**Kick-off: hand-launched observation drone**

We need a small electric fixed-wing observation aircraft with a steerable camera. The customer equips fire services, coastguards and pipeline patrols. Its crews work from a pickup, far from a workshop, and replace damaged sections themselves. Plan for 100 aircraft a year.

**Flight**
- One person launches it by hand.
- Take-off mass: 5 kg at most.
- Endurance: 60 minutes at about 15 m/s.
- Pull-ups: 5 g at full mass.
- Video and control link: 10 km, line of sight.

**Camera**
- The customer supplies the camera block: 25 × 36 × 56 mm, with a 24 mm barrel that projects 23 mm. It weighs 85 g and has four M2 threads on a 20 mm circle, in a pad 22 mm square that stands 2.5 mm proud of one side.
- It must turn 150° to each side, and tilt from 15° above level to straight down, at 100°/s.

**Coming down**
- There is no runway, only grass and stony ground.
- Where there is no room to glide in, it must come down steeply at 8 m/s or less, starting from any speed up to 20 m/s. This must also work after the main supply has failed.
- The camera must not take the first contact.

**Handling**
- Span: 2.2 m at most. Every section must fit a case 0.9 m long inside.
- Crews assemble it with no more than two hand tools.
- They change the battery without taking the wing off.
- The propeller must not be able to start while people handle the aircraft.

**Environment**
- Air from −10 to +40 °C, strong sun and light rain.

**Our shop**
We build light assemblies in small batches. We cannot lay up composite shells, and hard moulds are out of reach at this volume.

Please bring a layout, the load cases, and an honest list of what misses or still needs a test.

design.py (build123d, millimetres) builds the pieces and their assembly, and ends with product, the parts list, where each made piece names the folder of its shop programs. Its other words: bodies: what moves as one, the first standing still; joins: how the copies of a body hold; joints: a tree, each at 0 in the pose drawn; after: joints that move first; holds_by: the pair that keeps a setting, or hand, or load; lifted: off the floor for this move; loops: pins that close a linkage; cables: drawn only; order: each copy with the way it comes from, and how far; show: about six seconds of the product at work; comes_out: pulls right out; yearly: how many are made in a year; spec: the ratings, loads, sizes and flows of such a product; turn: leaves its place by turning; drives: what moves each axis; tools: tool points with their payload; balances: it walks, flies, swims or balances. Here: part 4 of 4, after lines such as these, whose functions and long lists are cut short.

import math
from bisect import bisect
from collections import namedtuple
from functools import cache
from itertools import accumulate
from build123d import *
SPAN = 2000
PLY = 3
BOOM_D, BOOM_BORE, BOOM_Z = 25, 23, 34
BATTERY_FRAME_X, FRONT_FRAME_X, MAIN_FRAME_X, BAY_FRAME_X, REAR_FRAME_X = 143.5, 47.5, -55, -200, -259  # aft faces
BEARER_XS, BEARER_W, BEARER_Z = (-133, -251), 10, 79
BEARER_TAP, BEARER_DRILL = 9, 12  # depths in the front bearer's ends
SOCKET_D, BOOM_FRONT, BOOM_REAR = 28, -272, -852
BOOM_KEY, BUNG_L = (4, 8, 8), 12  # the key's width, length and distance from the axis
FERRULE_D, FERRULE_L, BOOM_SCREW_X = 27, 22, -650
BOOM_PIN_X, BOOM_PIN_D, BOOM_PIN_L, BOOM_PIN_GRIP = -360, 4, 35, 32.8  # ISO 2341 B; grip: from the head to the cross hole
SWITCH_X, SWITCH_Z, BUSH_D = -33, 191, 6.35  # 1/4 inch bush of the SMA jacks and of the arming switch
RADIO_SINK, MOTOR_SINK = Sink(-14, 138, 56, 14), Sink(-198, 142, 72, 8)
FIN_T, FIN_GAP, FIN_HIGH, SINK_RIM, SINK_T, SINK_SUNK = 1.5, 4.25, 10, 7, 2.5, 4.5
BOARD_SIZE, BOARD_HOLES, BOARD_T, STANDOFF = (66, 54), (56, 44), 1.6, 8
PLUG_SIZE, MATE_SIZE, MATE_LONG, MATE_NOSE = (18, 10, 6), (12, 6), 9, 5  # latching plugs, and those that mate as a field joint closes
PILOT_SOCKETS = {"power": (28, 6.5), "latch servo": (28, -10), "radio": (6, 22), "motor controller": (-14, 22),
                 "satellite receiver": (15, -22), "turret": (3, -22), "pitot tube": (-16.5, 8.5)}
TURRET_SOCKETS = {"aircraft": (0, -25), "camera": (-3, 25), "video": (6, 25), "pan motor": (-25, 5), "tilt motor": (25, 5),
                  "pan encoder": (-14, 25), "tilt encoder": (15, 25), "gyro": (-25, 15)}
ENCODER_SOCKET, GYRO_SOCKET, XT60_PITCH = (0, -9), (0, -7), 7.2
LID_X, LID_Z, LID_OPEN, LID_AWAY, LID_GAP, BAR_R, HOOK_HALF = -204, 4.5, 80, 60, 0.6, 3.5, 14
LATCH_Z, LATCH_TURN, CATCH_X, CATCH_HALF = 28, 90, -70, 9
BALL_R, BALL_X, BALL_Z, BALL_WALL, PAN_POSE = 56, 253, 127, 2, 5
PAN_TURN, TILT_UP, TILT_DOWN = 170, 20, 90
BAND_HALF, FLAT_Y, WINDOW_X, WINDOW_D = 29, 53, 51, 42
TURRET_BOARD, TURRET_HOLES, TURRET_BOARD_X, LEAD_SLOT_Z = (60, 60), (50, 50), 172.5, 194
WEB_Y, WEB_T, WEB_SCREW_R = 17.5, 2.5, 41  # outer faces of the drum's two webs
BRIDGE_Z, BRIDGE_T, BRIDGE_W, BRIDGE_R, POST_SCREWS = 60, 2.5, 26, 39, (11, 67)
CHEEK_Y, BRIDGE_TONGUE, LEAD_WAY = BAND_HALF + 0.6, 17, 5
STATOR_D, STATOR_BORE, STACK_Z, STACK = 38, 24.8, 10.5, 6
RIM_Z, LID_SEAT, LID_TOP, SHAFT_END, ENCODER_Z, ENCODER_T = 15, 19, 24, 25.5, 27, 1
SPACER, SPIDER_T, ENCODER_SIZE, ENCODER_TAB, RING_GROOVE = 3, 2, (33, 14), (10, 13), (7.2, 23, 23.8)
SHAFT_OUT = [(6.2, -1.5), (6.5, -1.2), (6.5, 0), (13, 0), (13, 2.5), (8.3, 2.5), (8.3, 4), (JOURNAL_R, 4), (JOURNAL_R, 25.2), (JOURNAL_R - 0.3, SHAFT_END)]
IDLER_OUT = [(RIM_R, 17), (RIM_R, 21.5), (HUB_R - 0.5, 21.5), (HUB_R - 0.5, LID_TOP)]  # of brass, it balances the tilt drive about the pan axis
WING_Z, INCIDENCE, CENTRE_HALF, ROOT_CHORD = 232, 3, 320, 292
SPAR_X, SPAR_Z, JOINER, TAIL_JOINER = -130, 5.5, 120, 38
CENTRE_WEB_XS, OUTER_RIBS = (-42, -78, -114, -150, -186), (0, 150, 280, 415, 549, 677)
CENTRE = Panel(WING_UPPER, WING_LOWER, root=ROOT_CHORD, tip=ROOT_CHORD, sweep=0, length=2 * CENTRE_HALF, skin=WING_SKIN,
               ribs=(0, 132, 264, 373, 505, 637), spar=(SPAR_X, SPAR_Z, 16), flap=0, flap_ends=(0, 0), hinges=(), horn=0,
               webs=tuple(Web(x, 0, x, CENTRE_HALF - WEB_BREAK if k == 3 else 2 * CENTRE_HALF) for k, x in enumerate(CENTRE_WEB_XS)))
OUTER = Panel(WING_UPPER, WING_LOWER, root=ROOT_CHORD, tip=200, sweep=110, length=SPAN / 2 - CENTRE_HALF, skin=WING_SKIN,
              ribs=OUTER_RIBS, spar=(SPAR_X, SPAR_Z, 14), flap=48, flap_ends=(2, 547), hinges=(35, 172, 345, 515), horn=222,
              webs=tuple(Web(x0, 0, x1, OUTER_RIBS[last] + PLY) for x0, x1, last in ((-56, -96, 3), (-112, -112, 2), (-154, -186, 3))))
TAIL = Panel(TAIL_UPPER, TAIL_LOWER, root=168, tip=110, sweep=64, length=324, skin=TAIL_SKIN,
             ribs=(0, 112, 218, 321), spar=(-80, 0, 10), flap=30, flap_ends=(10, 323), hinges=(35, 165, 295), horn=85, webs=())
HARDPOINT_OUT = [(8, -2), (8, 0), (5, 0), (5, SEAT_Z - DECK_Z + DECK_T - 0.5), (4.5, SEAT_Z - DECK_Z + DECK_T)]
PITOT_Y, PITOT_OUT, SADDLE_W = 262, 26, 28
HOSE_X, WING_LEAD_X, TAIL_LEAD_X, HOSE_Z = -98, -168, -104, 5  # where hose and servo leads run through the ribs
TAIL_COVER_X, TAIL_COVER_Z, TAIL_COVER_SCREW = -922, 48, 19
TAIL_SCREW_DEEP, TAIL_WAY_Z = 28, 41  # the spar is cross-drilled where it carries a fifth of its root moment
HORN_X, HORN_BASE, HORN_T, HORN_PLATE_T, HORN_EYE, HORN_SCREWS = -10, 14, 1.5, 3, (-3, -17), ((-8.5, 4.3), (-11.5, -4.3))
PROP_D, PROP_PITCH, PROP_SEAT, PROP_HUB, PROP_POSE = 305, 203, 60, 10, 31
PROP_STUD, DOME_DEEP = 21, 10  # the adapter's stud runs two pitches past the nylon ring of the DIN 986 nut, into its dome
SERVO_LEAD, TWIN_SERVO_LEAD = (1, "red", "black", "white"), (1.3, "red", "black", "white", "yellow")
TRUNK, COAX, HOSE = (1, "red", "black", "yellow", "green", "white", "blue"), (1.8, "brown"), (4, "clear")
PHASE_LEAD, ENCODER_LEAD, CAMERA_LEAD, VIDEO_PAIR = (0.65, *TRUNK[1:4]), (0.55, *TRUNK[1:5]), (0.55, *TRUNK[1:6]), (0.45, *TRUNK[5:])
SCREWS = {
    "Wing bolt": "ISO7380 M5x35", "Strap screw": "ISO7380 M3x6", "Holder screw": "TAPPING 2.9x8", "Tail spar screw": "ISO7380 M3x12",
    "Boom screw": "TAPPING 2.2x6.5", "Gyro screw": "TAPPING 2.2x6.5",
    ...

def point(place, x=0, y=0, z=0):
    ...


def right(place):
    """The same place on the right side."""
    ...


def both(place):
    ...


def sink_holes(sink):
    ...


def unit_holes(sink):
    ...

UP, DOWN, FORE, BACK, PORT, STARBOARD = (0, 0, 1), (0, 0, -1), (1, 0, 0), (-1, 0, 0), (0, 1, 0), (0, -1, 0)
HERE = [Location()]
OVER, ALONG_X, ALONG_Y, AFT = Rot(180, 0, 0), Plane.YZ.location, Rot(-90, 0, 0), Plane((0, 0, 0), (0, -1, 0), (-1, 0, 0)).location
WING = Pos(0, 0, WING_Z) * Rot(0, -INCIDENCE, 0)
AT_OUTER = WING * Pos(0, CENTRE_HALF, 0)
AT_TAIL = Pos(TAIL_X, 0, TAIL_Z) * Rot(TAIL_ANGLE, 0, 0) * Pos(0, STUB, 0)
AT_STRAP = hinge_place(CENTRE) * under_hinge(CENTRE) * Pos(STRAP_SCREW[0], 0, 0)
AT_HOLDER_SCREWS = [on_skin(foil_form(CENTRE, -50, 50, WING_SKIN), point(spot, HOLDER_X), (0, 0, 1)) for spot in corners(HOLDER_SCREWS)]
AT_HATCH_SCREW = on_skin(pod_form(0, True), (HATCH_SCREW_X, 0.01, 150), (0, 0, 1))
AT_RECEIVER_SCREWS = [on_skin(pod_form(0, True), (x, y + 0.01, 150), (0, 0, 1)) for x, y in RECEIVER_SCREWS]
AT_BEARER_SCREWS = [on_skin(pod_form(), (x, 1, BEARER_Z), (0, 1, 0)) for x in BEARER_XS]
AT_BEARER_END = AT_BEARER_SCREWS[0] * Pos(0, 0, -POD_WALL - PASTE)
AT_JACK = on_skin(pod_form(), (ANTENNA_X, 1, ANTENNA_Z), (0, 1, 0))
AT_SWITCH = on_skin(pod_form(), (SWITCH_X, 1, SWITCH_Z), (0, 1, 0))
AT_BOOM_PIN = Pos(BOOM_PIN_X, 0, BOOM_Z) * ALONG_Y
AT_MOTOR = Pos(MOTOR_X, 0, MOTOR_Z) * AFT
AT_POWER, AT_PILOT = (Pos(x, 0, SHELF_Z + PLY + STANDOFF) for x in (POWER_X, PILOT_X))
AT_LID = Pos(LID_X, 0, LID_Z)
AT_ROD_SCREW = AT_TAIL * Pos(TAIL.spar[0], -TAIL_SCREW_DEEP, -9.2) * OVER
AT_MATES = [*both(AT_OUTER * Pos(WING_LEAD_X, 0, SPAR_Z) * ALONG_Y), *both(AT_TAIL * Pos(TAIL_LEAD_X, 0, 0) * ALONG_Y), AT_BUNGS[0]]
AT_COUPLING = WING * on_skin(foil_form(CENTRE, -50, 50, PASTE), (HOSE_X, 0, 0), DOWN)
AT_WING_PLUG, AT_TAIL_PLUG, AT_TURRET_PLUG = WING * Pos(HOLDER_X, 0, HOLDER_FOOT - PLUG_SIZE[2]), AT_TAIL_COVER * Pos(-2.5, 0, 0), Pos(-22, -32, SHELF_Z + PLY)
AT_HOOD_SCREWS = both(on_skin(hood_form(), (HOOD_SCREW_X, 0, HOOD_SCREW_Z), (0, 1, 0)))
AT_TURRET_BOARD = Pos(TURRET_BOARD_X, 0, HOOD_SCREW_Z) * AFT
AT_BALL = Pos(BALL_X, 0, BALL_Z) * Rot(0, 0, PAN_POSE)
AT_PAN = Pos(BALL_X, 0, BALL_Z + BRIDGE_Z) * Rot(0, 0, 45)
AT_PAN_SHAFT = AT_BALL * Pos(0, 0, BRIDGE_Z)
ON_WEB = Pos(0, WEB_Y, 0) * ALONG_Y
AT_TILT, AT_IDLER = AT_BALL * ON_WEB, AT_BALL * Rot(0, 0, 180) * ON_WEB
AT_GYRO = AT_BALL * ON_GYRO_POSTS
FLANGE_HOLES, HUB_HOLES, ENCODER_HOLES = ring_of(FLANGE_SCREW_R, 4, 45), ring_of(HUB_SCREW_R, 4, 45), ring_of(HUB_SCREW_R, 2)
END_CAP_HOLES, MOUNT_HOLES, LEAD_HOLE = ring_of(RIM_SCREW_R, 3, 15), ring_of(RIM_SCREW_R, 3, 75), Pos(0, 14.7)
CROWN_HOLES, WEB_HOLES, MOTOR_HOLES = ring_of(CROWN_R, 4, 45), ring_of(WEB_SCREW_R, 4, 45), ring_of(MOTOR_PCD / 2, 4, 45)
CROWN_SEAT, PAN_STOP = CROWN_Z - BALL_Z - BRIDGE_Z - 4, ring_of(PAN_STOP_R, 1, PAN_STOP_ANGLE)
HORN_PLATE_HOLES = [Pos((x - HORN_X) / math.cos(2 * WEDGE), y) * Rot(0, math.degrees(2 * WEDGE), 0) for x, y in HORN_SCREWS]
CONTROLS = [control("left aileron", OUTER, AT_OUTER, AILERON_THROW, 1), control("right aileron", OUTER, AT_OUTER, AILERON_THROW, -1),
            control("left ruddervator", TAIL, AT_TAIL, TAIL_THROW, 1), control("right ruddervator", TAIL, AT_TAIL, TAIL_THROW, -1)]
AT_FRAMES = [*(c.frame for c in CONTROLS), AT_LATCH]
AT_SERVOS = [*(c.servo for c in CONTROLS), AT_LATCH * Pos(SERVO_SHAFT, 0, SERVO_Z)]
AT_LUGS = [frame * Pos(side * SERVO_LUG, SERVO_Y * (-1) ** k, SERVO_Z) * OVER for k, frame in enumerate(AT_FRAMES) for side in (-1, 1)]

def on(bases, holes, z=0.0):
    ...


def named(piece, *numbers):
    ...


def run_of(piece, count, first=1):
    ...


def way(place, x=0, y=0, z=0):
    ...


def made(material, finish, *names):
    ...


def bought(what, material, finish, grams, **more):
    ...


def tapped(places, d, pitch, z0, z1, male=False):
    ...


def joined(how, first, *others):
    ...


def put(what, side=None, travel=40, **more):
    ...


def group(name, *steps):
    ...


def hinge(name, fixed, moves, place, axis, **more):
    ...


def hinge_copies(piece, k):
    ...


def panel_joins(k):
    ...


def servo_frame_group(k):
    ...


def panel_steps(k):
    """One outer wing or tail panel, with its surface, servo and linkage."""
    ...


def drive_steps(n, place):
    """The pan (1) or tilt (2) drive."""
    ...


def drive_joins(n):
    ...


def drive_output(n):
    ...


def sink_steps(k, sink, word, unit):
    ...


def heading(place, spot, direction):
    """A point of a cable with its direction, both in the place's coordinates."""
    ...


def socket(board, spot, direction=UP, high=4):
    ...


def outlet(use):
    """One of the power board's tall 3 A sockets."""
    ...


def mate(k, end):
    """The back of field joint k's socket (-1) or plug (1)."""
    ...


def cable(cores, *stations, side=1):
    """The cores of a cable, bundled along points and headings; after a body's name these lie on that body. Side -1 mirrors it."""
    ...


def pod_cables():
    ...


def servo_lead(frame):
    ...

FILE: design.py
def wing_and_tail_cables():
    """The wing's lead and hose lie in loops, so that it lifts 150 off the pod for plugging. Panels and boom plug in as they are pushed home."""
    here, half = Location(), PLUG_SIZE[0] / 2
    inner, middle = (y + PLY / 2 - CENTRE_HALF for y in CENTRE.ribs[3:5])
    yield from cable(TWIN_SERVO_LEAD, outlet("wing servos"), (-104, -38, 140), (-165, -36, 146), (-220, -24, 146), (-240, -10, 165), (-215, -2, 186), (-172, 0, 192),
                heading(AT_WING_PLUG, (0, 0, 0), UP))
    yield from cable(HOSE, heading(WING, (-10, PITOT_Y, 0), BACK), *(heading(WING, (x, PITOT_Y, HOSE_Z), BACK) for x in CENTRE_WEB_XS[:2]),
                *(heading(WING, (HOSE_X, y, HOSE_Z), STARBOARD) for y in (PITOT_Y - 22, inner)), heading(AT_COUPLING, (0, -10, -11), PORT))
    yield from cable(HOSE, heading(AT_COUPLING, (0, 0, 23), UP), (-104, 20, 178), (-134, 34, 176), (-164, 4, 175), (-134, -28, 172), (-106, -4, 166), (-134, 6, 160),
                (-178, 8, 138), socket(AT_PILOT, PILOT_SOCKETS["pitot tube"], DOWN))
    yield from cable(TWIN_SERVO_LEAD, outlet("tail servos"), (-122, -36, 124), (-200, -26, 118), (-219, -13, 113), heading(here, (-224, 0, 100), DOWN), heading(here, (-226, 0, 62), DOWN),
                heading(here, (REAR_FRAME_X + 8, 0, BOOM_Z), BACK), mate(4, -1))
    in_boom = ((BOOM_FRONT - 2 * BUNG_L, BOOM_Z), (BOOM_PIN_X, TAIL_WAY_Z), (BOOM_SCREW_X, BOOM_Z), (BOOM_REAR, TAIL_WAY_Z), (BOOM_REAR - 24, TAIL_WAY_Z), (TAIL_COVER_X + 17, BOOM_Z + 2))
    yield from cable(TWIN_SERVO_LEAD, mate(4, 1), *(heading(here, (x, 0, z), BACK) for x, z in in_boom),
                heading(AT_TAIL_PLUG, (half + 4.5, 0, -4), UP), heading(AT_TAIL_PLUG, (half, 0, 3), BACK))
    for side in (1, -1):
        yield from cable(SERVO_LEAD, heading(AT_WING_PLUG, (-4, PLUG_SIZE[1] / 2, 4), PORT), *(heading(WING, (WING_LEAD_X, y, SPAR_Z), PORT) for y in (28, middle)), mate(0, -1), side=side)
        yield from cable(SERVO_LEAD, mate(0, 1), heading(AT_OUTER, (-196, OUTER.ribs[1] + PLY, 5), PORT), *servo_lead(CONTROLS[0].frame), side=side)
        yield from cable(SERVO_LEAD, heading(AT_TAIL_PLUG, (half, 3.2, 3), FORE), heading(AT_TAIL_PLUG, (half + 3.8, 3.2, -2), DOWN), heading(here, (TAIL_COVER_X + 22, 3.2, BOOM_Z), FORE),
                    heading(AT_TAIL, (TAIL_LEAD_X, -28, 0), PORT), mate(2, -1), side=side)
        yield from cable(SERVO_LEAD, mate(2, 1), *servo_lead(CONTROLS[2].frame), side=side)


def turret_cables():
    def from_board(use, y):
        start = socket(AT_TURRET_BOARD, TURRET_SOCKETS[use])
        return start, (153, (start.position.Y + y) / 2, (start.position.Z + LEAD_SLOT_Z) / 2), heading(Location(), (168, y, LEAD_SLOT_Z), FORE), heading(Location(), (188, y, LEAD_SLOT_Z), FORE)

    def through_pan(lane, side):
        """Over the crown plate, down the hollow shaft, along the bridge and down the post of the left (1) or right (-1) cheek. A bow in the shaft is the slack for twisting."""
        post, out = side * (CHEEK_Y + (1.4 if lane else 2.7)), (0, side, 0)
        return (point(AT_PAN, lane - 4, 24, 29 - side * 0.8), heading(AT_PAN, (lane, 6, 35.4 - side * 0.7), STARBOARD), heading(AT_PAN, (lane, side * 0.7, 30), DOWN), "yoke",
                heading(AT_PAN_SHAFT, (lane, side * 3.4, 15), DOWN), heading(AT_PAN_SHAFT, (lane, side * 0.8, 3), DOWN),
                heading(AT_PAN_SHAFT, (lane, side * 6.5, -2.9), out), heading(AT_PAN_SHAFT, (lane, side * 24, -2), out),
                heading(AT_BALL, (lane / 2, post, 50), DOWN), heading(AT_BALL, (lane / 2, post, 43), DOWN), point(AT_BALL, lane, side * 39, 31))

    on_encoder = lambda drive: heading(drive, (ENCODER_SOCKET[0], ENCODER_SOCKET[1] - 2, ENCODER_Z + ENCODER_T + 1.5), PORT)
    into_stator = lambda drive: [heading(drive * LEAD_HOLE, (0, 0, z), DOWN) for z in (LID_TOP, STACK_Z + STACK + 2)]
    yield from cable(PHASE_LEAD, *from_board("pan motor", 9), (218, 10, 206), point(AT_PAN * LEAD_HOLE, -4, 4, LID_TOP + 5), *into_stator(AT_PAN))
    yield from cable(ENCODER_LEAD, *from_board("pan encoder", -9), (220, -14, 206), point(AT_PAN, -18, -12, 27), point(AT_PAN, -5, -18, 29), on_encoder(AT_PAN))
    yield from cable(PHASE_LEAD, *from_board("tilt motor", -6), *through_pan(-1.45, 1), point(AT_TILT, -4.5, -16, 30), heading(AT_TILT, (-4.5, 4, 31.5), PORT), *into_stator(AT_TILT))
    yield from cable(ENCODER_LEAD, *from_board("tilt encoder", -3), *through_pan(0, 1), point(AT_TILT, 0, -19, 28.5), on_encoder(AT_TILT))
    yield from cable(ENCODER_LEAD, *from_board("gyro", 0), *through_pan(1.45, 1), point(AT_TILT, 4.5, -16, 30), point(AT_TILT, 3.5, -5, 32), heading(AT_TILT, (0, 0, ENCODER_Z + ENCODER_T), DOWN),
                "camera", heading(AT_TILT, (0, 0, 2), DOWN), *(heading(AT_TILT, (0, y, -WEB_T - 1.25), STARBOARD) for y in (-6, -17)),
                heading(AT_GYRO, (GYRO_SOCKET[0], GYRO_SOCKET[1] - 2, ENCODER_T + 1.5), PORT))
    for cores, use, y, lane in ((CAMERA_LEAD, "camera", 6, 0.8), (VIDEO_PAIR, "video", 3, -0.8)):
        yield from cable(cores, *from_board(use, y), *through_pan(lane, -1), point(AT_IDLER, -lane, -18, 29), heading(AT_IDLER, (-lane, -7, 31), PORT),
                    heading(AT_IDLER, (-lane, 0, LID_TOP), DOWN), "camera", heading(AT_IDLER, (-lane, 0, -WEB_T), DOWN))


GREY, DARK, TAPE = "#d5dadf paint", "#26282b plastic", "#8d9099 paint"
OUTRUNNER = "brushless outrunner motor 3026, 480 KV, 22 V 750 W, with two ball bearings and M6 propeller adapter"
WING_SERVO = "digital wing servo 8 mm, metal gears, ball-raced, 3.8 to 8.4 V, 0.4 N m and 1 A at 6 V, with arm"
GIMBAL_MOTOR = "frameless gimbal motor 38 x 6, bore 15, 12 V, 0.06 N m"
HINGE_POINT = "pinned hinge point 2 mm, barbed"
CENTRE_RIBS = run_of("Centre rib", len(CENTRE.ribs))
CENTRE_WEBS = [*(f"Centre web {letter}-1" for letter in "ABCDE"), "Centre web D-2"]
OFF_BAR = way(Rot(0, LID_OPEN, 0), 1)  # the way that the open lid leaves
POD_INSIDE = [f"{name}-1" for name in ("Nose frame", "Battery frame", "Front frame", "Main frame", "Bay frame", "Rear frame", "Wing deck", "Motor pylon", "Stern post",
                                       "Boom socket", "Lid seat", "Front bearer")]

PIECES = {
    **made("ASA", GREY, "Left pod half", "Right pod half", "Forward cover", "Centre upper skin", "Centre lower skin",
           *(f"{side} {skin_name} skin" for side in ("Left", "Right") for skin_name in ("upper", "lower", "tail upper", "tail lower")),
           "Servo cover", "Wing tab", "Bolt block", "Motor pylon"),
    **made("resin", GREY, "Tail sleeve", "Hood", "Hood cap", "Camera drum", "Cheek", "Control horn"),
    **made("resin", DARK, "Pitot saddle", "Tail cover"),
    **made("ASA", DARK, "Receiver tray", "Nose frame", "Rear bearer", "Radio shim", "Controller shim", "Parachute lid", "Lid seat", "Stern post", "Boom key", "Boom bung",
           *(f"{side} {name}" for side in ("Left", "Right") for name in ("hatch sill", "jack doubler")), "Plug holder", "Joint block", "Servo frame", "Turret wall"),
    **made("plywood", "plywood", "Battery frame", "Front frame", "Main frame", "Bay frame", "Rear frame", "Bay side", "Battery rail", "Wing deck", "Equipment tray",
           "Centre rib", "Spar collar", *(f"Wing rib {letter}" for letter in "ABCDE"), *(f"Tail rib {letter}" for letter in "ABC")),
    **made("foam", "white foam", *(f"Centre web {letter}" for letter in "ABCDE"), *(f"Wing web {letter}" for letter in "ABC")),  # rigid, closed-cell core sheet
    **made("spruce", "spruce", "Wing hinge block", "Tail hinge block"),
    **made("plywood", "#303236 paint", "Wing tip rib"),
    **made("plywood", "#8c9094 paint", "Tail tip rib"),
    **made("spruce", GREY, "Left aileron", "Right aileron", "Left ruddervator", "Right ruddervator", "Wing rear spar", "Tail rear spar"),
    **made("aluminium 6061-T6", "aluminium", "Hardpoint", "Bolt bush", "Boom socket", "Motor plate", "Joint strap", "Drive housing", "Drive end cap", "Drive shaft",
           "Idler stub", "Crown plate", "Yoke bridge", "Camera cradle", "Front bearer", "Horn plate"),
    **made("brass C360", "brass", "Idler housing"),
    **made("aluminium 6061-T6", "black anodised aluminium", "Radio heat sink", "Controller heat sink"),
    **made("FR4", "green", "Power board", "Autopilot board", "Turret board", "Encoder board", "Gyro board"),
    **{use: {"bought": name} for use, name in SCREWS.items()},
    "Servo insert": {"bought": "INSERT M2x3"}, "Nose insert": {"bought": "INSERT M3x5"}, "Joint insert": {"bought": "INSERT M3x5"}, "Pylon insert": {"bought": "INSERT M4x8"},
    **{use: bought("grooved bond-in threaded bush M2 x 4", "brass", "brass", 0.15, threads=tapped(HERE, 2, 0.4, 0, -4)) for use in ("Hood insert", "Cheek insert")},
    "Tail insert": bought("grooved bond-in threaded bush M3 x 4", "brass", "brass", 0.2, threads=tapped(HERE, 3, 0.5, 0, -4)),
    "Wing pin": {"bought": "ISO2338 4x30"}, "Tail pin": {"bought": "ISO2338 3x16"},
    "Pushrod": {"bought": "ROD M2x18"}, "Pushrod nut": {"bought": "ISO4032 M2"}, "Boom washer": {"bought": "ISO7089 M4"}, "Propeller washer": {"bought": "ISO7089 M6"},
    "Propeller nut": bought("self-locking dome nut DIN 986 M6, with nylon insert", "steel", "zinc steel", 4, threads=tapped(HERE, 6, 1, 0, DOME_DEEP)),
    "Thumb screw": bought("knurled thumb screw M4 x 10, with collar", "aluminium", "black anodised aluminium", 3, threads=tapped(HERE, 4, 0.7, 0, -10, True)),
    "Centre spar": bought("roll-wrapped carbon fibre tube 16 x 14, 637 long", "carbon fibre", DARK, 45),
    "Outer spar": bought("roll-wrapped carbon fibre tube 14 x 12, 675 long", "carbon fibre", DARK, 41),
    "Tail spar": bought("roll-wrapped carbon fibre tube 10 x 8, 262 long, cross-drilled", "carbon fibre", DARK, 11),
    "Boom": bought("roll-wrapped carbon fibre tube 25 x 23, 580 long, cross-drilled and notched", "carbon fibre", DARK, 65),
    "Boom ferrule": bought("roll-wrapped carbon fibre tube 27 x 25, 22 long", "carbon fibre", DARK, 2.7),
    "Belly strip": bought("aramid cloth 0.5 thick, cut to a template and laid on with epoxy", "fabric", DARK, 22),
    **{f"{name} edge tape": bought(f"bias-woven glass cloth tape 20 wide, {panel.length:g} long, laid on with epoxy", "fabric", TAPE, round(0.005 * panel.length, 1))
       for name, panel in (("Centre", CENTRE), ("Left", OUTER), ("Right", OUTER), ("Tail", TAIL))},
    "Boom pin": bought("clevis pin ISO2341 B 4 x 35", "stainless steel", "steel", 4),
    "Boom clip": bought("R-clip 0.9 for a 4 mm pin", "stainless spring steel", "steel", 0.25),
    "Motor stator": bought(OUTRUNNER, "aluminium, steel and copper", "gold", 115, threads=tapped(MOTOR_HOLES, 3, 0.5, 0, 7)),
    "Motor bell": bought(OUTRUNNER, "steel with neodymium magnets", "#2c2d31 paint", 70),
    "Motor adapter": bought(OUTRUNNER, "aluminium", "gold", 20, threads=tapped(HERE, 6, 1, PROP_SEAT + PROP_STUD, PROP_SEAT + 8, True)),
    "Propeller": bought("pusher propeller 12 x 8 inch, bore 6", "glass-filled nylon", "#75828a plastic", 26),
    "Motor controller": bought("brushless speed controller 6S 50 A, with propeller brake", "aluminium and FR4", DARK, 45),
    "Battery": bought("lithium-ion battery pack 6S2P 21700, 92 x 68 x 89, 21.6 V 10 Ah, 45 A, with protection board, 50 A fuse, thermistor and XT60 socket", "lithium-ion cells", "#2a4f9a plastic", 900),
    "Battery plug": bought("XT60 plug, 60 A", "PA6 and brass", "yellow plastic", 4),
    "Battery strap": bought("non-slip hook-and-loop battery strap 20 x 400", "fabric", "black fabric", 5, flexible=True),
    "Radio": bought("digital data and video radio module 2 x 2 MIMO, 12 V 7 W", "aluminium and FR4", "aluminium", 60),
    "Antenna": bought("pliant whip antenna 180 mm on a swivel elbow, SMA", "TPE over copper", "black plastic", 18, threads=tapped(HERE, BUSH_D, 0.706, 2, 9)),
    "Antenna jack": bought("SMA bulkhead jack with long thread and coaxial pigtail", "brass", "gold", 4, threads=tapped(HERE, BUSH_D, 0.706, 8, -1, True)),
    "Jack nut": bought("SMA panel nut 1/4-36", "brass", "gold", 0.5, threads=tapped(HERE, BUSH_D, 0.706, 0, 2)),
    "Arming switch": bought("sealed miniature push-pull switch, pull on, push off, 1/4-40 bush, 30 V 1 A", "brass and PA6", "black plastic", 4, threads=tapped(HERE, BUSH_D, 0.635, 8, -1, True)),
    "Switch cap": bought("dress nut 1/4-40 for a miniature switch", "brass", "black plastic", 2, threads=tapped(HERE, BUSH_D, 0.635, 0, 9)),
    "Satellite receiver": bought("GNSS receiver module with patch antenna and compass, 25 x 25, 5 V 0.3 W", "ceramic and FR4", "beige plastic", 16),
    "Pitot tube": bought("pitot tube 5 x 36", "aluminium", "aluminium", 2),
    "Harness plug": bought("keyed latching connector pair, 2 mm pitch, 3 A a contact, mated", "PA6", "white plastic", 2),  # two halves, of which only the socket is bonded
    "Joint socket": bought("blind-mating connector socket, keyed, four floating contacts of 5 A", "PA6 and brass", "black plastic", 1),
    "Joint plug": bought("blind-mating connector plug, keyed, four contacts of 5 A", "PA6 and brass", "black plastic", 1),
    "Hose coupling": bought("Luer lock hose coupling with bulkhead elbow, for 4 mm hose, mated", "PC", "white plastic", 2),  # two halves, of which only the elbow is bonded
    "Standoff": bought("hexagon standoff M3 x 8, tapped through", "aluminium", "aluminium", 0.5, threads=tapped(HERE, 3, 0.5, 0, STANDOFF)),
    "Board damper": bought("vibration mount 7 x 8 with two M3 tapped ends", "brass ends in elastomer", "black plastic", 1, threads=tapped(HERE, 3, 0.5, 0, STANDOFF)),  # two blind threads
    "Parachute": bought("recovery parachute 1.7 m of ripstop cloth, packed in its bag, with pilot chute and webbing riser", "fabric", "orange fabric", 190),
    "Bridle": bought("aramid webbing band 16 wide", "fabric", "yellow fabric", 3, flexible=True),
    "Ejector band": bought("elastic silicone band 12 x 1", "silicone", "red rubber", 3),
    "Servo": bought(WING_SERVO, "aluminium", DARK, 9),
    "Servo arm": bought(WING_SERVO, "PA6-GF30", "light grey plastic", 1),
    "Clevis": bought("clevis M2 with tapped eye", "PA6", "light grey plastic", 0.4, threads=tapped([ALONG_X], 2, 0.4, 15, 8) + tapped([ALONG_Y], 1.6, 0.35, 2.6, -2.6)),
    "Hinge fork": bought(HINGE_POINT, "PA6", "white plastic", 0.1),
    "Hinge tongue": bought(HINGE_POINT, "PA6", "white plastic", 0.1),
    "Drive stator": bought(GIMBAL_MOTOR, "laminated steel and copper", "copper", 32),
    "Drive rotor": bought(GIMBAL_MOTOR, "steel ring with neodymium magnets", "nickel", 16),
    "Drive bearing inner": bought("sealed ball bearing 6702-2RS, 15 x 21 x 4", "bearing steel", "steel", 1.2),
    "Drive bearing outer": bought("sealed ball bearing 6702-2RS, 15 x 21 x 4", "bearing steel", "steel", 2.2),
    "Idler bearing inner": bought("sealed ball bearing 6701-2RS, 12 x 18 x 4", "bearing steel", "steel", 1.1),
    "Idler bearing outer": bought("sealed ball bearing 6701-2RS, 12 x 18 x 4", "bearing steel", "steel", 2),
    "Snap ring": bought("plain snap ring for a 15 mm shaft, 0.75 thick", "spring steel", "steel", 0.3, flexible=True),
    "Encoder magnet": bought("ring magnet 12 x 8 x 3, magnetised across, neodymium", "neodymium", "nickel", 1.4),
    "Lead bush": bought("insulating cable bush of nylon tube 5.95 x 5.2, 5 long", "PA6", "white plastic", 0.04),
    "Stub bush": bought("insulating cable bush of nylon tube 7.95 x 7, 24 long", "PA6", "white plastic", 0.3),
    "Encoder bush": bought("insulating cable bush of nylon tube 7.95 x 7, 2.5 long, with rounded mouths", "PA6", "white plastic", 0.03),
    "Encoder spacer": bought("spacer sleeve 2.2 x 4 x 3", "PA6", "white plastic", 0.05),
    "Camera": bought("zoom block camera with video encoder, 12 V 3 W", "aluminium and glass", "black plastic", 85, threads=tapped(on([Rot(0, 0, 180) * ON_WEB], FLANGE_HOLES), 2, 0.4, -WEB_T, -WEB_T - 5)),
    "Window": bought("coated optical window 42 x 2", "glass", "#24344e glass", 7),
}
for piece, threads in {"Hardpoint": tapped(HERE, 5, 0.8, HARDPOINT_OUT[-1][1], HARDPOINT_OUT[0][1]),
                       "Radio heat sink": tapped(sink_holes(RADIO_SINK) + unit_holes(RADIO_SINK), 2.5, 0.45, 0, -SINK_T),
                       "Controller heat sink": tapped(sink_holes(MOTOR_SINK) + unit_holes(MOTOR_SINK), 2.5, 0.45, 0, -SINK_T),
                       "Drive housing": tapped(END_CAP_HOLES, 2, 0.4, LID_SEAT, RIM_Z),
                       "Drive end cap": tapped(HUB_HOLES + ENCODER_HOLES, 2, 0.4, LID_TOP, LID_SEAT),
                       "Drive shaft": tapped(FLANGE_HOLES, 2, 0.4, 0, SHAFT_OUT[4][1]),
                       "Idler housing": tapped(HUB_HOLES, 2, 0.4, LID_TOP, IDLER_OUT[0][1]),
                       "Yoke bridge": tapped(PAN_STOP, 2, 0.4, BRIDGE_T, 0),
                       "Horn plate": tapped(HORN_PLATE_HOLES, 2, 0.4, -0.2, HORN_PLATE_T + 0.3),
                       "Front bearer": tapped(both(AT_BEARER_END), 3, 0.5, 0, -BEARER_TAP),
                       "Crown plate": tapped(CROWN_HOLES, 2, 0.4, SPIDER_T, 0)}.items():
    PIECES[piece]["threads"] = threads

ORDER = [
    *(servo_frame_group(k) for k in range(len(AT_FRAMES))),
    group("nose frame", put("Nose frame-1"), *(put(f"Nose insert-{k + 1}", way(p, z=1), 15) for k, p in enumerate([AT_HATCH_SCREW, *AT_HOOD_SCREWS]))),
    group("pylon", put("Motor pylon-1"), put(named("Pylon insert", 1, 2), BACK), put("Pylon insert-3", UP)),
    group("deck", put("Wing deck-1"), put(run_of("Hardpoint", 2), DOWN)),
    group("lid", put("Lid seat-1"), put("Parachute lid-1", OFF_BAR, turn={"at": list(AT_LID.position), "axis": list(PORT), "angle": LID_OPEN})),
    group("boom socket", put("Boom socket-1"), put("Boom key-1", FORE), put("Joint socket-5", FORE)),
    group("chassis", put("Equipment tray-1"), put("Main frame-1", FORE, 220), put("Front frame-1", FORE, 120), put(run_of("Battery rail", 2), FORE, 120), put("Battery frame-1", FORE),
          put(run_of("Bay side", 2), BACK, 220), put("Bay frame-1", BACK, 80), put("Front bearer-1", PORT, 140), put("Rear bearer-1", DOWN, 90), put("Rear frame-1", BACK), put("@boom socket", BACK),
          put(run_of("Standoff", 4) + run_of("Board damper", 4), UP, 130), put(run_of("Shelf screw", 8), DOWN, 90), put("Bridle-1", in_place="tied"),
          put(["Power board-1", "Autopilot board-1"], UP, 130), put(run_of("Board screw", 8), UP, 130), put("Harness plug-3", UP, 130),
          put("@servo frame 5", STARBOARD, 100), put(["Servo-5", "Servo arm-5"], path=[[-40, 0, 0], [0, 0, -100]]),
          put(named("Servo screw", 9, 10), path=[[-30, 0, 0], [0, 0, -100]]), put("@deck", UP), put("@pylon", BACK),
          put(run_of("Battery strap", 2), in_place="threaded"), put("Ejector band-1", in_place="tied"),
          put("Parachute-1", DOWN, 90), put("@lid", DOWN, aside={"Servo arm-5": [0, CATCH_HALF + 5, 0]})),  # with the latch open; later packs go in through the seat
    group("left half", put("Left pod half-1"), *sink_steps(0, RADIO_SINK, "Radio", "Radio-1"), *sink_steps(1, MOTOR_SINK, "Controller", "Motor controller-1"),
          put("Left hatch sill-1", STARBOARD, 80), *(put(what, way(AT_JACK, z=-1), 80) for what in ("Left jack doubler-1", "Antenna jack-1")), put("Jack nut-1", way(AT_JACK, z=1)),
          put("Arming switch-1", way(AT_SWITCH, z=-1), 80), put("Switch cap-1", way(AT_SWITCH, z=1))),
    put("Right pod half-1"), put(["Right hatch sill-1", "Stern post-1"], PORT, 80),
    *(put(what, way(right(AT_JACK), z=-1), 80) for what in ("Right jack doubler-1", "Antenna jack-2")), put("Jack nut-2", way(right(AT_JACK), z=1)),
    put("@chassis", PORT, 140), put("@nose frame", PORT, 140), put("@left half", PORT, 140), put("Belly strip-1", DOWN, 90),
    *(put(f"{word} bearer screw-{k + 1}", way(p, z=1)) for word, place in zip(("Front", "Rear"), AT_BEARER_SCREWS) for k, p in enumerate(both(place))),
    group("motor", put("Motor plate-1"), put(["Motor stator-1", "Motor bell-1", "Motor adapter-1"], BACK), put(run_of("Motor screw", 4), FORE)),
    put("@motor", BACK), put(run_of("Motor plate screw", 2), BACK, 90),
    *(group(f"joint block {k}", put(f"Joint block-{k}"), put(f"Joint insert-{k}", way(WING * AT_STRAP, z=-1))) for k in range(1, 5)),
    *(step for k in range(4) for step in panel_steps(k)),
    group("sleeve", put("Tail sleeve-1"), *(put(f"Tail insert-{k + 1}", way(p, z=1)) for k, p in enumerate(both(AT_ROD_SCREW))),
          *(put(f"Joint socket-{k + 1}", way(AT_MATES[k], z=1)) for k in (2, 3))),
    group("tail", put("Boom-1"), put("Boom bung-2", BACK, 220), put("Boom screw-1", UP), put("Boom bung-1", FORE), put("Joint plug-5", FORE), put("Boom ferrule-1", FORE, 150),
          put("@sleeve", BACK, 160), put("@panel 3", way(AT_TAIL, y=1)), put("@panel 4", way(right(AT_TAIL), y=-1)),
          *(put(f"Tail spar screw-{k + 1}", way(p, z=1)) for k, p in enumerate(both(AT_ROD_SCREW))),
          put("Harness plug-2", UP), put("Tail cover-1", UP), put(run_of("Tail cover screw", 2), UP)),
    put("@tail", BACK, 160), put("Boom pin-1", PORT, 50), put("Boom washer-1", STARBOARD), put("Boom clip-1", DOWN),
    group("pan drive", *drive_steps(1, AT_PAN), put(named("Encoder spacer", 5, 6), UP), put("Crown plate-1", UP), put(run_of("Pan encoder screw", 2), UP)),
    group("tilt drive", *drive_steps(2, AT_TILT), put(run_of("Tilt encoder screw", 2), way(AT_TILT, z=1))),
    group("camera", put("Camera-1"), *(put(what, way(AT_IDLER, z=1)) for what in ("Camera cradle-1", "Idler stub-1", "Stub bush-1", run_of("Camera screw", 4)))),
    group("left cheek", put("Cheek-1"), put(named("Cheek insert", 2, 4), UP)),
    group("right cheek", put("Cheek-2"), put(named("Cheek insert", 1, 3), UP)),
    group("ball", put("Camera drum-1"), put("Window-1", way(AT_BALL, 1)), put("@tilt drive", way(AT_TILT, z=1)),
          *(put(what, way(AT_IDLER, z=1), 70) for what in (run_of("Flange screw", 4, 5), "Gyro board-1", run_of("Gyro screw", 2), "@camera", run_of("Cradle screw", 4),
            ["Idler bearing inner-1", "Idler bearing outer-1"], "Idler housing-1", "@right cheek", run_of("Cheek screw", 4, 5))),
          put("@left cheek", way(AT_TILT, z=1)), put(run_of("Cheek screw", 4), way(AT_TILT, z=1))),
    group("turret wall", put("Turret wall-1"), put("Turret board-1", BACK), put(run_of("Turret board screw", 4), BACK)),
    group("bridge", put("Yoke bridge-1"), put("Pan stop screw-1", UP)),
    group("turret", put("Hood-1"), put(run_of("Hood insert", 3), UP), put("@turret wall", BACK), put("@pan drive", UP), put(run_of("Pan mount screw", 3), UP),
          put("@bridge", DOWN, 120), put(run_of("Flange screw", 4), DOWN, 120), put("@ball", DOWN, 120), put(run_of("Yoke screw", 4), UP),
          put("Hood cap-1", UP), put(run_of("Cap screw", 4), UP)),
    put("@turret", FORE), *(put(f"Hood screw-{k + 1}", way(p, z=1)) for k, p in enumerate(AT_HOOD_SCREWS)),
    put("Battery-1", UP, 170), put("Battery plug-1", path=[[-15, 0, 0], [0, 0, 150]]),  # the straps are then closed over it

    group("cover", put("Receiver tray-1"), put("Satellite receiver-1", UP), put("Forward cover-1", UP),
          *(put(f"Receiver screw-{k + 1}", way(p, z=1)) for k, p in enumerate(AT_RECEIVER_SCREWS))),
    put("@cover", UP), put("Cover screw-1", way(AT_HATCH_SCREW, z=1)),
    group("centre top", put("Centre upper skin-1"), put("Plug holder-1", DOWN), put("Harness plug-1", DOWN),
          *(put(f"Holder screw-{k + 1}", way(WING * p, z=1)) for k, p in enumerate(AT_HOLDER_SCREWS))),
    *(group(f"bolt block {k}", put(f"Bolt bush-{k}"), put(f"Bolt block-{k}", UP)) for k in (1, 2)),
    group("centre wing", put("Centre lower skin-1"), put("Hose coupling-1", way(AT_COUPLING, z=-1)), put(CENTRE_RIBS, UP), put(CENTRE_WEBS, way(WING, z=1)),
          put(run_of("Spar collar", 2), UP), put("Centre spar-1", PORT, 660), put("@bolt block 1", UP), put("@bolt block 2", UP), put("@joint block 1", UP), put("@joint block 2", UP),
          put("Joint socket-1", PORT), put("Joint socket-2", STARBOARD), put("@centre top", UP), put("Wing tab-1", DOWN),
          *(put(what, way(WING, 1)) for what in ("Centre edge tape-1", "Pitot saddle-1", "Pitot tube-1"))),
    put("@centre wing", UP), put(run_of("Wing bolt", 2) + ["Thumb screw-1"], UP, 50),
    put("@panel 1", PORT, JOINER + 20), put("@panel 2", STARBOARD, JOINER + 20),
    put(run_of("Joint strap", 2), DOWN), put(run_of("Strap screw", 4), way(WING * AT_STRAP, z=-1)),
    *(put(f"Antenna-{k + 1}", way(p, z=1)) for k, p in enumerate(both(AT_JACK))),
    put("Propeller-1", BACK), put("Propeller washer-1", BACK), put("Propeller nut-1", BACK),
]

product = {
    "name": "Fixed-wing mini observation drone",
    "yearly": 100,
    "pieces": PIECES,
    "bodies": {
        "airframe": ["Right pod half-1"],
        "propeller": ["Motor bell-1", "Motor adapter-1", "Propeller-1", "Propeller washer-1", "Propeller nut-1"],
        "yoke": [*drive_output(1), "Yoke bridge-1", "Pan stop screw-1", *run_of("Cheek", 2), *run_of("Cheek insert", 4), *run_of("Yoke screw", 4), *run_of("Cheek screw", 8),
                 "Drive housing-2", "Drive end cap-2", "Lead bush-2", "Drive stator-2", *named("Drive bearing outer", 3, 4), *named("End cap screw", 4, 5, 6), "Encoder board-2", "Encoder bush-2",
                 *named("Encoder spacer", 3, 4), *run_of("Tilt encoder screw", 2), "Idler housing-1", "Idler bearing outer-1"],
        "camera": [*drive_output(2), "Camera drum-1", "Window-1", "Camera-1", "Camera cradle-1", "Idler stub-1", "Stub bush-1", "Idler bearing inner-1",
                   "Gyro board-1", *run_of("Gyro screw", 2), *run_of("Camera screw", 4), *run_of("Cradle screw", 4)],
        **{c.name: [f"{c.name.capitalize()}-1", f"Control horn-{k + 1}", f"Horn plate-{k + 1}", *hinge_copies("Hinge tongue", k),
                    *run_of("Tail horn screw" if k > 1 else "Aileron horn screw", 2, 2 * (k % 2) + 1)] for k, c in enumerate(CONTROLS)},
        **{f"{c.name} arm": [f"Servo arm-{k + 1}"] for k, c in enumerate(CONTROLS)},
        **{f"{c.name} rod": [f"Pushrod-{k + 1}", *(copy for piece in ("Pushrod nut", "Clevis", "Clevis pin") for copy in run_of(piece, 2, 2 * k + 1))] for k, c in enumerate(CONTROLS)},
        "latch arm": ["Servo arm-5"],
        "lid": ["Parachute lid-1"],
        "boom pin": ["Boom pin-1", "Boom clip-1"],
    },
    "joints": [
        hinge("propeller", "airframe", "propeller", AT_MOTOR, UP),
        hinge("pan", "airframe", "yoke", AT_BALL, UP, range=[-PAN_TURN - PAN_POSE, PAN_TURN - PAN_POSE]),
        hinge("tilt", "yoke", "camera", AT_BALL, PORT, range=[-TILT_UP, TILT_DOWN]),
        *(hinge(c.name, "airframe", c.name, c.knuckles[1], PORT, range=[-c.throw, c.throw]) for c in CONTROLS),
        *(hinge(f"{c.name} servo", "airframe", f"{c.name} arm", c.servo * Pos(0, 4, 0), PORT) for c in CONTROLS),
        *(hinge(f"{c.name} clevis", f"{c.name} arm", f"{c.name} rod", c.arm_eye, PORT) for c in CONTROLS),
        hinge("latch", "airframe", "latch arm", AT_SERVOS[4] * Pos(0, 4, 0), PORT, range=[0, LATCH_TURN]),
        {"name": "lid", "type": "turn-slide", "on": "airframe", "moves": "lid", "at": list(AT_LID.position), "axis": OFF_BAR, "about": list(PORT), "comes_out": True, "lifted": True,
         "range": {"turn": [0, LID_OPEN], "slide": [0, LID_AWAY]}, "after": {"latch": LATCH_TURN, "lid.turn": LID_OPEN}, "holds_by": ["Servo arm-5", "Parachute lid-1"]},
        hinge("boom pin", "airframe", "boom pin", AT_BOOM_PIN, UP),
    ],
    "loops": [{"between": [f"{c.name} rod", c.name], "at": list(c.horn_eye.position), "axis": way(c.horn_eye, y=1)} for c in CONTROLS],
    "drives": [
        {"joint": "propeller", "by": ["Motor stator-1", "Motor bell-1"], "rated": 0.52, "peak": 0.65, "speed": 54000},  # 0.02 N m an ampere; 9000 rpm, 25 N of thrust
        {"joint": "pan", "by": ["Drive stator-1", "Drive rotor-1"], "rated": 0.06, "peak": 0.16, "speed": 120},
        {"joint": "tilt", "by": ["Drive stator-2", "Drive rotor-2"], "rated": 0.06, "peak": 0.16, "speed": 120},
        *({"joint": c.name, "by": [f"Servo-{k + 1}", f"Servo arm-{k + 1}"], "rated": 0.2, "peak": 0.45, "speed": 330} for k, c in enumerate(CONTROLS)),
        {"joint": "latch", "by": ["Servo-5", "Servo arm-5"], "rated": 0.14, "peak": 0.33, "speed": 360},  # at 5 V
    ],
    "tools": [{"on": "Window-1", "at": list(point(AT_BALL, WINDOW_X)), "payload_kg": 0}],
    "balances": True,  # it flies; on the ground it lies on its belly and one wing tip
    "joins": [  # glue: solvent cement between ASA pieces, elastic MS polymer from the skins to wood and foam, retaining compound in the drives, epoxy elsewhere
        *joined("glue", "Right pod half-1", "Left pod half-1", "Belly strip-1", *POD_INSIDE, "Right hatch sill-1", "Right jack doubler-1"),
        *joined("glue", "Left pod half-1", "Belly strip-1", *POD_INSIDE, "Left hatch sill-1", "Left jack doubler-1", "Radio shim-1", "Controller shim-1"),
        *joined("glue", "Equipment tray-1", "Battery frame-1", "Front frame-1", "Main frame-1", "Bay frame-1", "Rear frame-1", "Front bearer-1", "Rear bearer-1", "Harness plug-3"),
        *(join for rail in run_of("Battery rail", 2) for join in joined("glue", rail, "Equipment tray-1", "Front frame-1", "Battery frame-1")),
        *(join for side in run_of("Bay side", 2) for join in joined("glue", side, "Equipment tray-1", "Main frame-1", "Bay frame-1", "Front bearer-1", "Lid seat-1")),
        *joined("glue", "Left jack doubler-1", "Antenna jack-1"), *joined("glue", "Right jack doubler-1", "Antenna jack-2"),  # bedded, so that they can't turn
        *joined("press", "Battery-1", "Battery plug-1"),  # held by its sprung contacts, and pulled by hand
        *joined("glue", "Wing deck-1", "Main frame-1", "Rear frame-1", *run_of("Hardpoint", 2)), *joined("glue", "Boom key-1", "Boom socket-1", "Joint socket-5"),
        *joined("glue", "Rear frame-1", "Boom socket-1", "Motor pylon-1"), *joined("glue", "Main frame-1", "Servo frame-5"),
        *joined("press", "Motor pylon-1", *run_of("Pylon insert", 3)), *joined("press", "Nose frame-1", *run_of("Nose insert", 3)),  # knurled, pressed in hot
        *([f"Joint block-{k}", f"Joint insert-{k}", "press"] for k in range(1, 5)),
        *([f"Servo frame-{k // 2 + 1}", f"Servo insert-{k + 1}", "press"] for k in range(len(AT_LUGS))),
        *joined("glue", "Receiver tray-1", "Satellite receiver-1"), *joined("snap", "Boom pin-1", "Boom clip-1"),
        *joined("tie", "Equipment tray-1", "Bridle-1"), *(["Ejector band-1", side, "tie"] for side in run_of("Bay side", 2)),
        *joined("tie", "Battery-1", *run_of("Battery strap", 2)), *joined("tie", "Equipment tray-1", *run_of("Battery strap", 2)),  # closed by hook and loop
        *joined("glue", "Centre lower skin-1", "Centre upper skin-1", "Centre edge tape-1", *CENTRE_RIBS, *CENTRE_WEBS, *run_of("Bolt block", 2), *run_of("Joint block", 2),
                "Wing tab-1", "Pitot saddle-1", "Hose coupling-1"),
        *joined("glue", CENTRE_RIBS[-1], "Joint socket-1", "Spar collar-1"), *joined("glue", CENTRE_RIBS[0], "Joint socket-2", "Spar collar-2"),
        *joined("glue", "Centre upper skin-1", "Centre edge tape-1", *CENTRE_RIBS, *CENTRE_WEBS, *run_of("Bolt block", 2)), *joined("glue", "Centre spar-1", CENTRE_RIBS[2]),
        *([f"Bolt block-{k}", f"Bolt bush-{k}", "glue"] for k in (1, 2)),
        *joined("glue", "Pitot saddle-1", "Pitot tube-1"), *joined("glue", "Plug holder-1", "Harness plug-1"),
        *joined("glue", "Boom-1", "Tail sleeve-1", "Boom ferrule-1", *run_of("Boom bung", 2)), *joined("glue", "Boom bung-1", "Joint plug-5"),
        *joined("glue", "Tail sleeve-1", "Harness plug-2", *named("Joint socket", 3, 4), *run_of("Tail insert", 2)),
        *(join for k in range(4) for join in panel_joins(k)), *drive_joins(1), *drive_joins(2),
        *joined("glue", "Hood-1", "Turret wall-1", *run_of("Hood insert", 3)), *joined("glue", "Camera drum-1", "Window-1"),
        *joined("glue", "Cheek-1", *named("Cheek insert", 2, 4)), *joined("glue", "Cheek-2", *named("Cheek insert", 1, 3)),
        *joined("glue", "Idler stub-1", "Idler bearing inner-1", "Stub bush-1"),
    ],
    # Rails. Each converter is on the power board, gives 3 A and has a fuse of its own.
    #   21.6 V 40 A  fused battery, XT60 under the cover, 12 AWG pair: power board, through its shunt
    #   While the arming switch is pulled out, through four transistors:
    #   21.6 V 34 A  motor controller (7 A in cruise), 12 AWG pair
    #   6 V 2 A      two aileron servos at their peak, on 3 A contacts
    #   6 V 2 A      two tail servos, likewise
    #   12 V 1.6 A   turret at its peak: supply pair, turret plug, two pairs of the trunk
    #   Always:
    #   12 V 0.6 A   radio, supply pair
    #   5 V 1.2 A    autopilot, satellite receiver and latch servo. If it fails, 2.5 F on the autopilot carry these for a second: the latch takes a quarter
    #   3.3 V 0.1 A  a regulator each on autopilot and turret board: controllers, sensors, encoders and gyro
    # Loads and inputs
    #   propeller motor      motor controller, three 12 AWG phases up the stern; its brake stops the propeller before the parachute leaves
    #   arming switch        signal pair to the transistors' gates. Pushed in, it cuts propeller, control surfaces and turret. The autopilot reads the switched rail,
    #                        and gives no throttle or latch pulse until it is live and a new command comes
    #   aileron servos       power board, with the autopilot's signals: servo lead by the wing plug and a connector in each panel joint
    #   tail servos          likewise, by the connectors in the boom socket and at each panel's root
    #   latch servo          autopilot, by its own fuse, servo lead through the shelf
    #   pan and tilt motors  a DRV8313 each on the turret board, 0.6 A at peak, phase leads, the tilt's through the hollow pan shaft
    #   their encoders       an I2C bus each of the turret board, encoder leads
    #   gyro                 beside the camera, closes the rate loops of pan and tilt: the pan encoder's bus, lead through pan and tilt shafts
    #   camera               turret board, by its own fuse, camera lead and video pair through pan shaft and idler stub; its video goes on to the radio
    #   satellite receiver and radio   autopilot, trunk and serial lead; coaxial leads to the antennas
    #   pitot tube           clear hose, by the coupling under the wing, to the airspeed sensor on the autopilot, whose other port is open to the vented pod
    "cables": [*pod_cables(), *wing_and_tail_cables(), *turret_cables()],
    "order": ORDER,
    "show": [
        {"move": {"left aileron": 20, "right aileron": -20, "left ruddervator": 25, "right ruddervator": 25, "propeller": 360}, "seconds": 0.8},
        {"move": {"left aileron": -20, "right aileron": 20, "left ruddervator": -25, "right ruddervator": -25, "propeller": 1080, "pan": -70, "tilt": 20}, "seconds": 1.2},
        {"move": {"left aileron": 0, "right aileron": 0, "left ruddervator": 20, "right ruddervator": -20, "propeller": 2160, "pan": 100, "tilt": 45}, "seconds": 1.5},
        {"move": {"left ruddervator": 0, "right ruddervator": 0, "propeller": 2880, "pan": 0, "tilt": 90}, "seconds": 1},
        {"move": {"propeller": 3240, "tilt": 0}, "seconds": 0.8},
        {"move": {"latch": LATCH_TURN}, "seconds": 0.3},
        {"move": {"lid.turn": LID_OPEN}, "seconds": 0.4},
        {"move": {"lid.slide": LID_AWAY}, "seconds": 0.3},
    ],
    "spec": {"grams": 5000, "size": [None, SPAN, None], "volts": 21.6, "watts": 170, "run_hours": 1,
             "loads": [{"on": "Front bearer-1", "newtons": 830, "way": [-1, 0, -1], "at": [BEARER_XS[0], 0, BEARER_Z]},  # the canopy opening at 20 m/s, its riser over the seat's bar
                       {"on": "Motor stator-1", "newtons": 25, "way": list(FORE), "at": list(AT_MOTOR.position)}]},  # full thrust
}
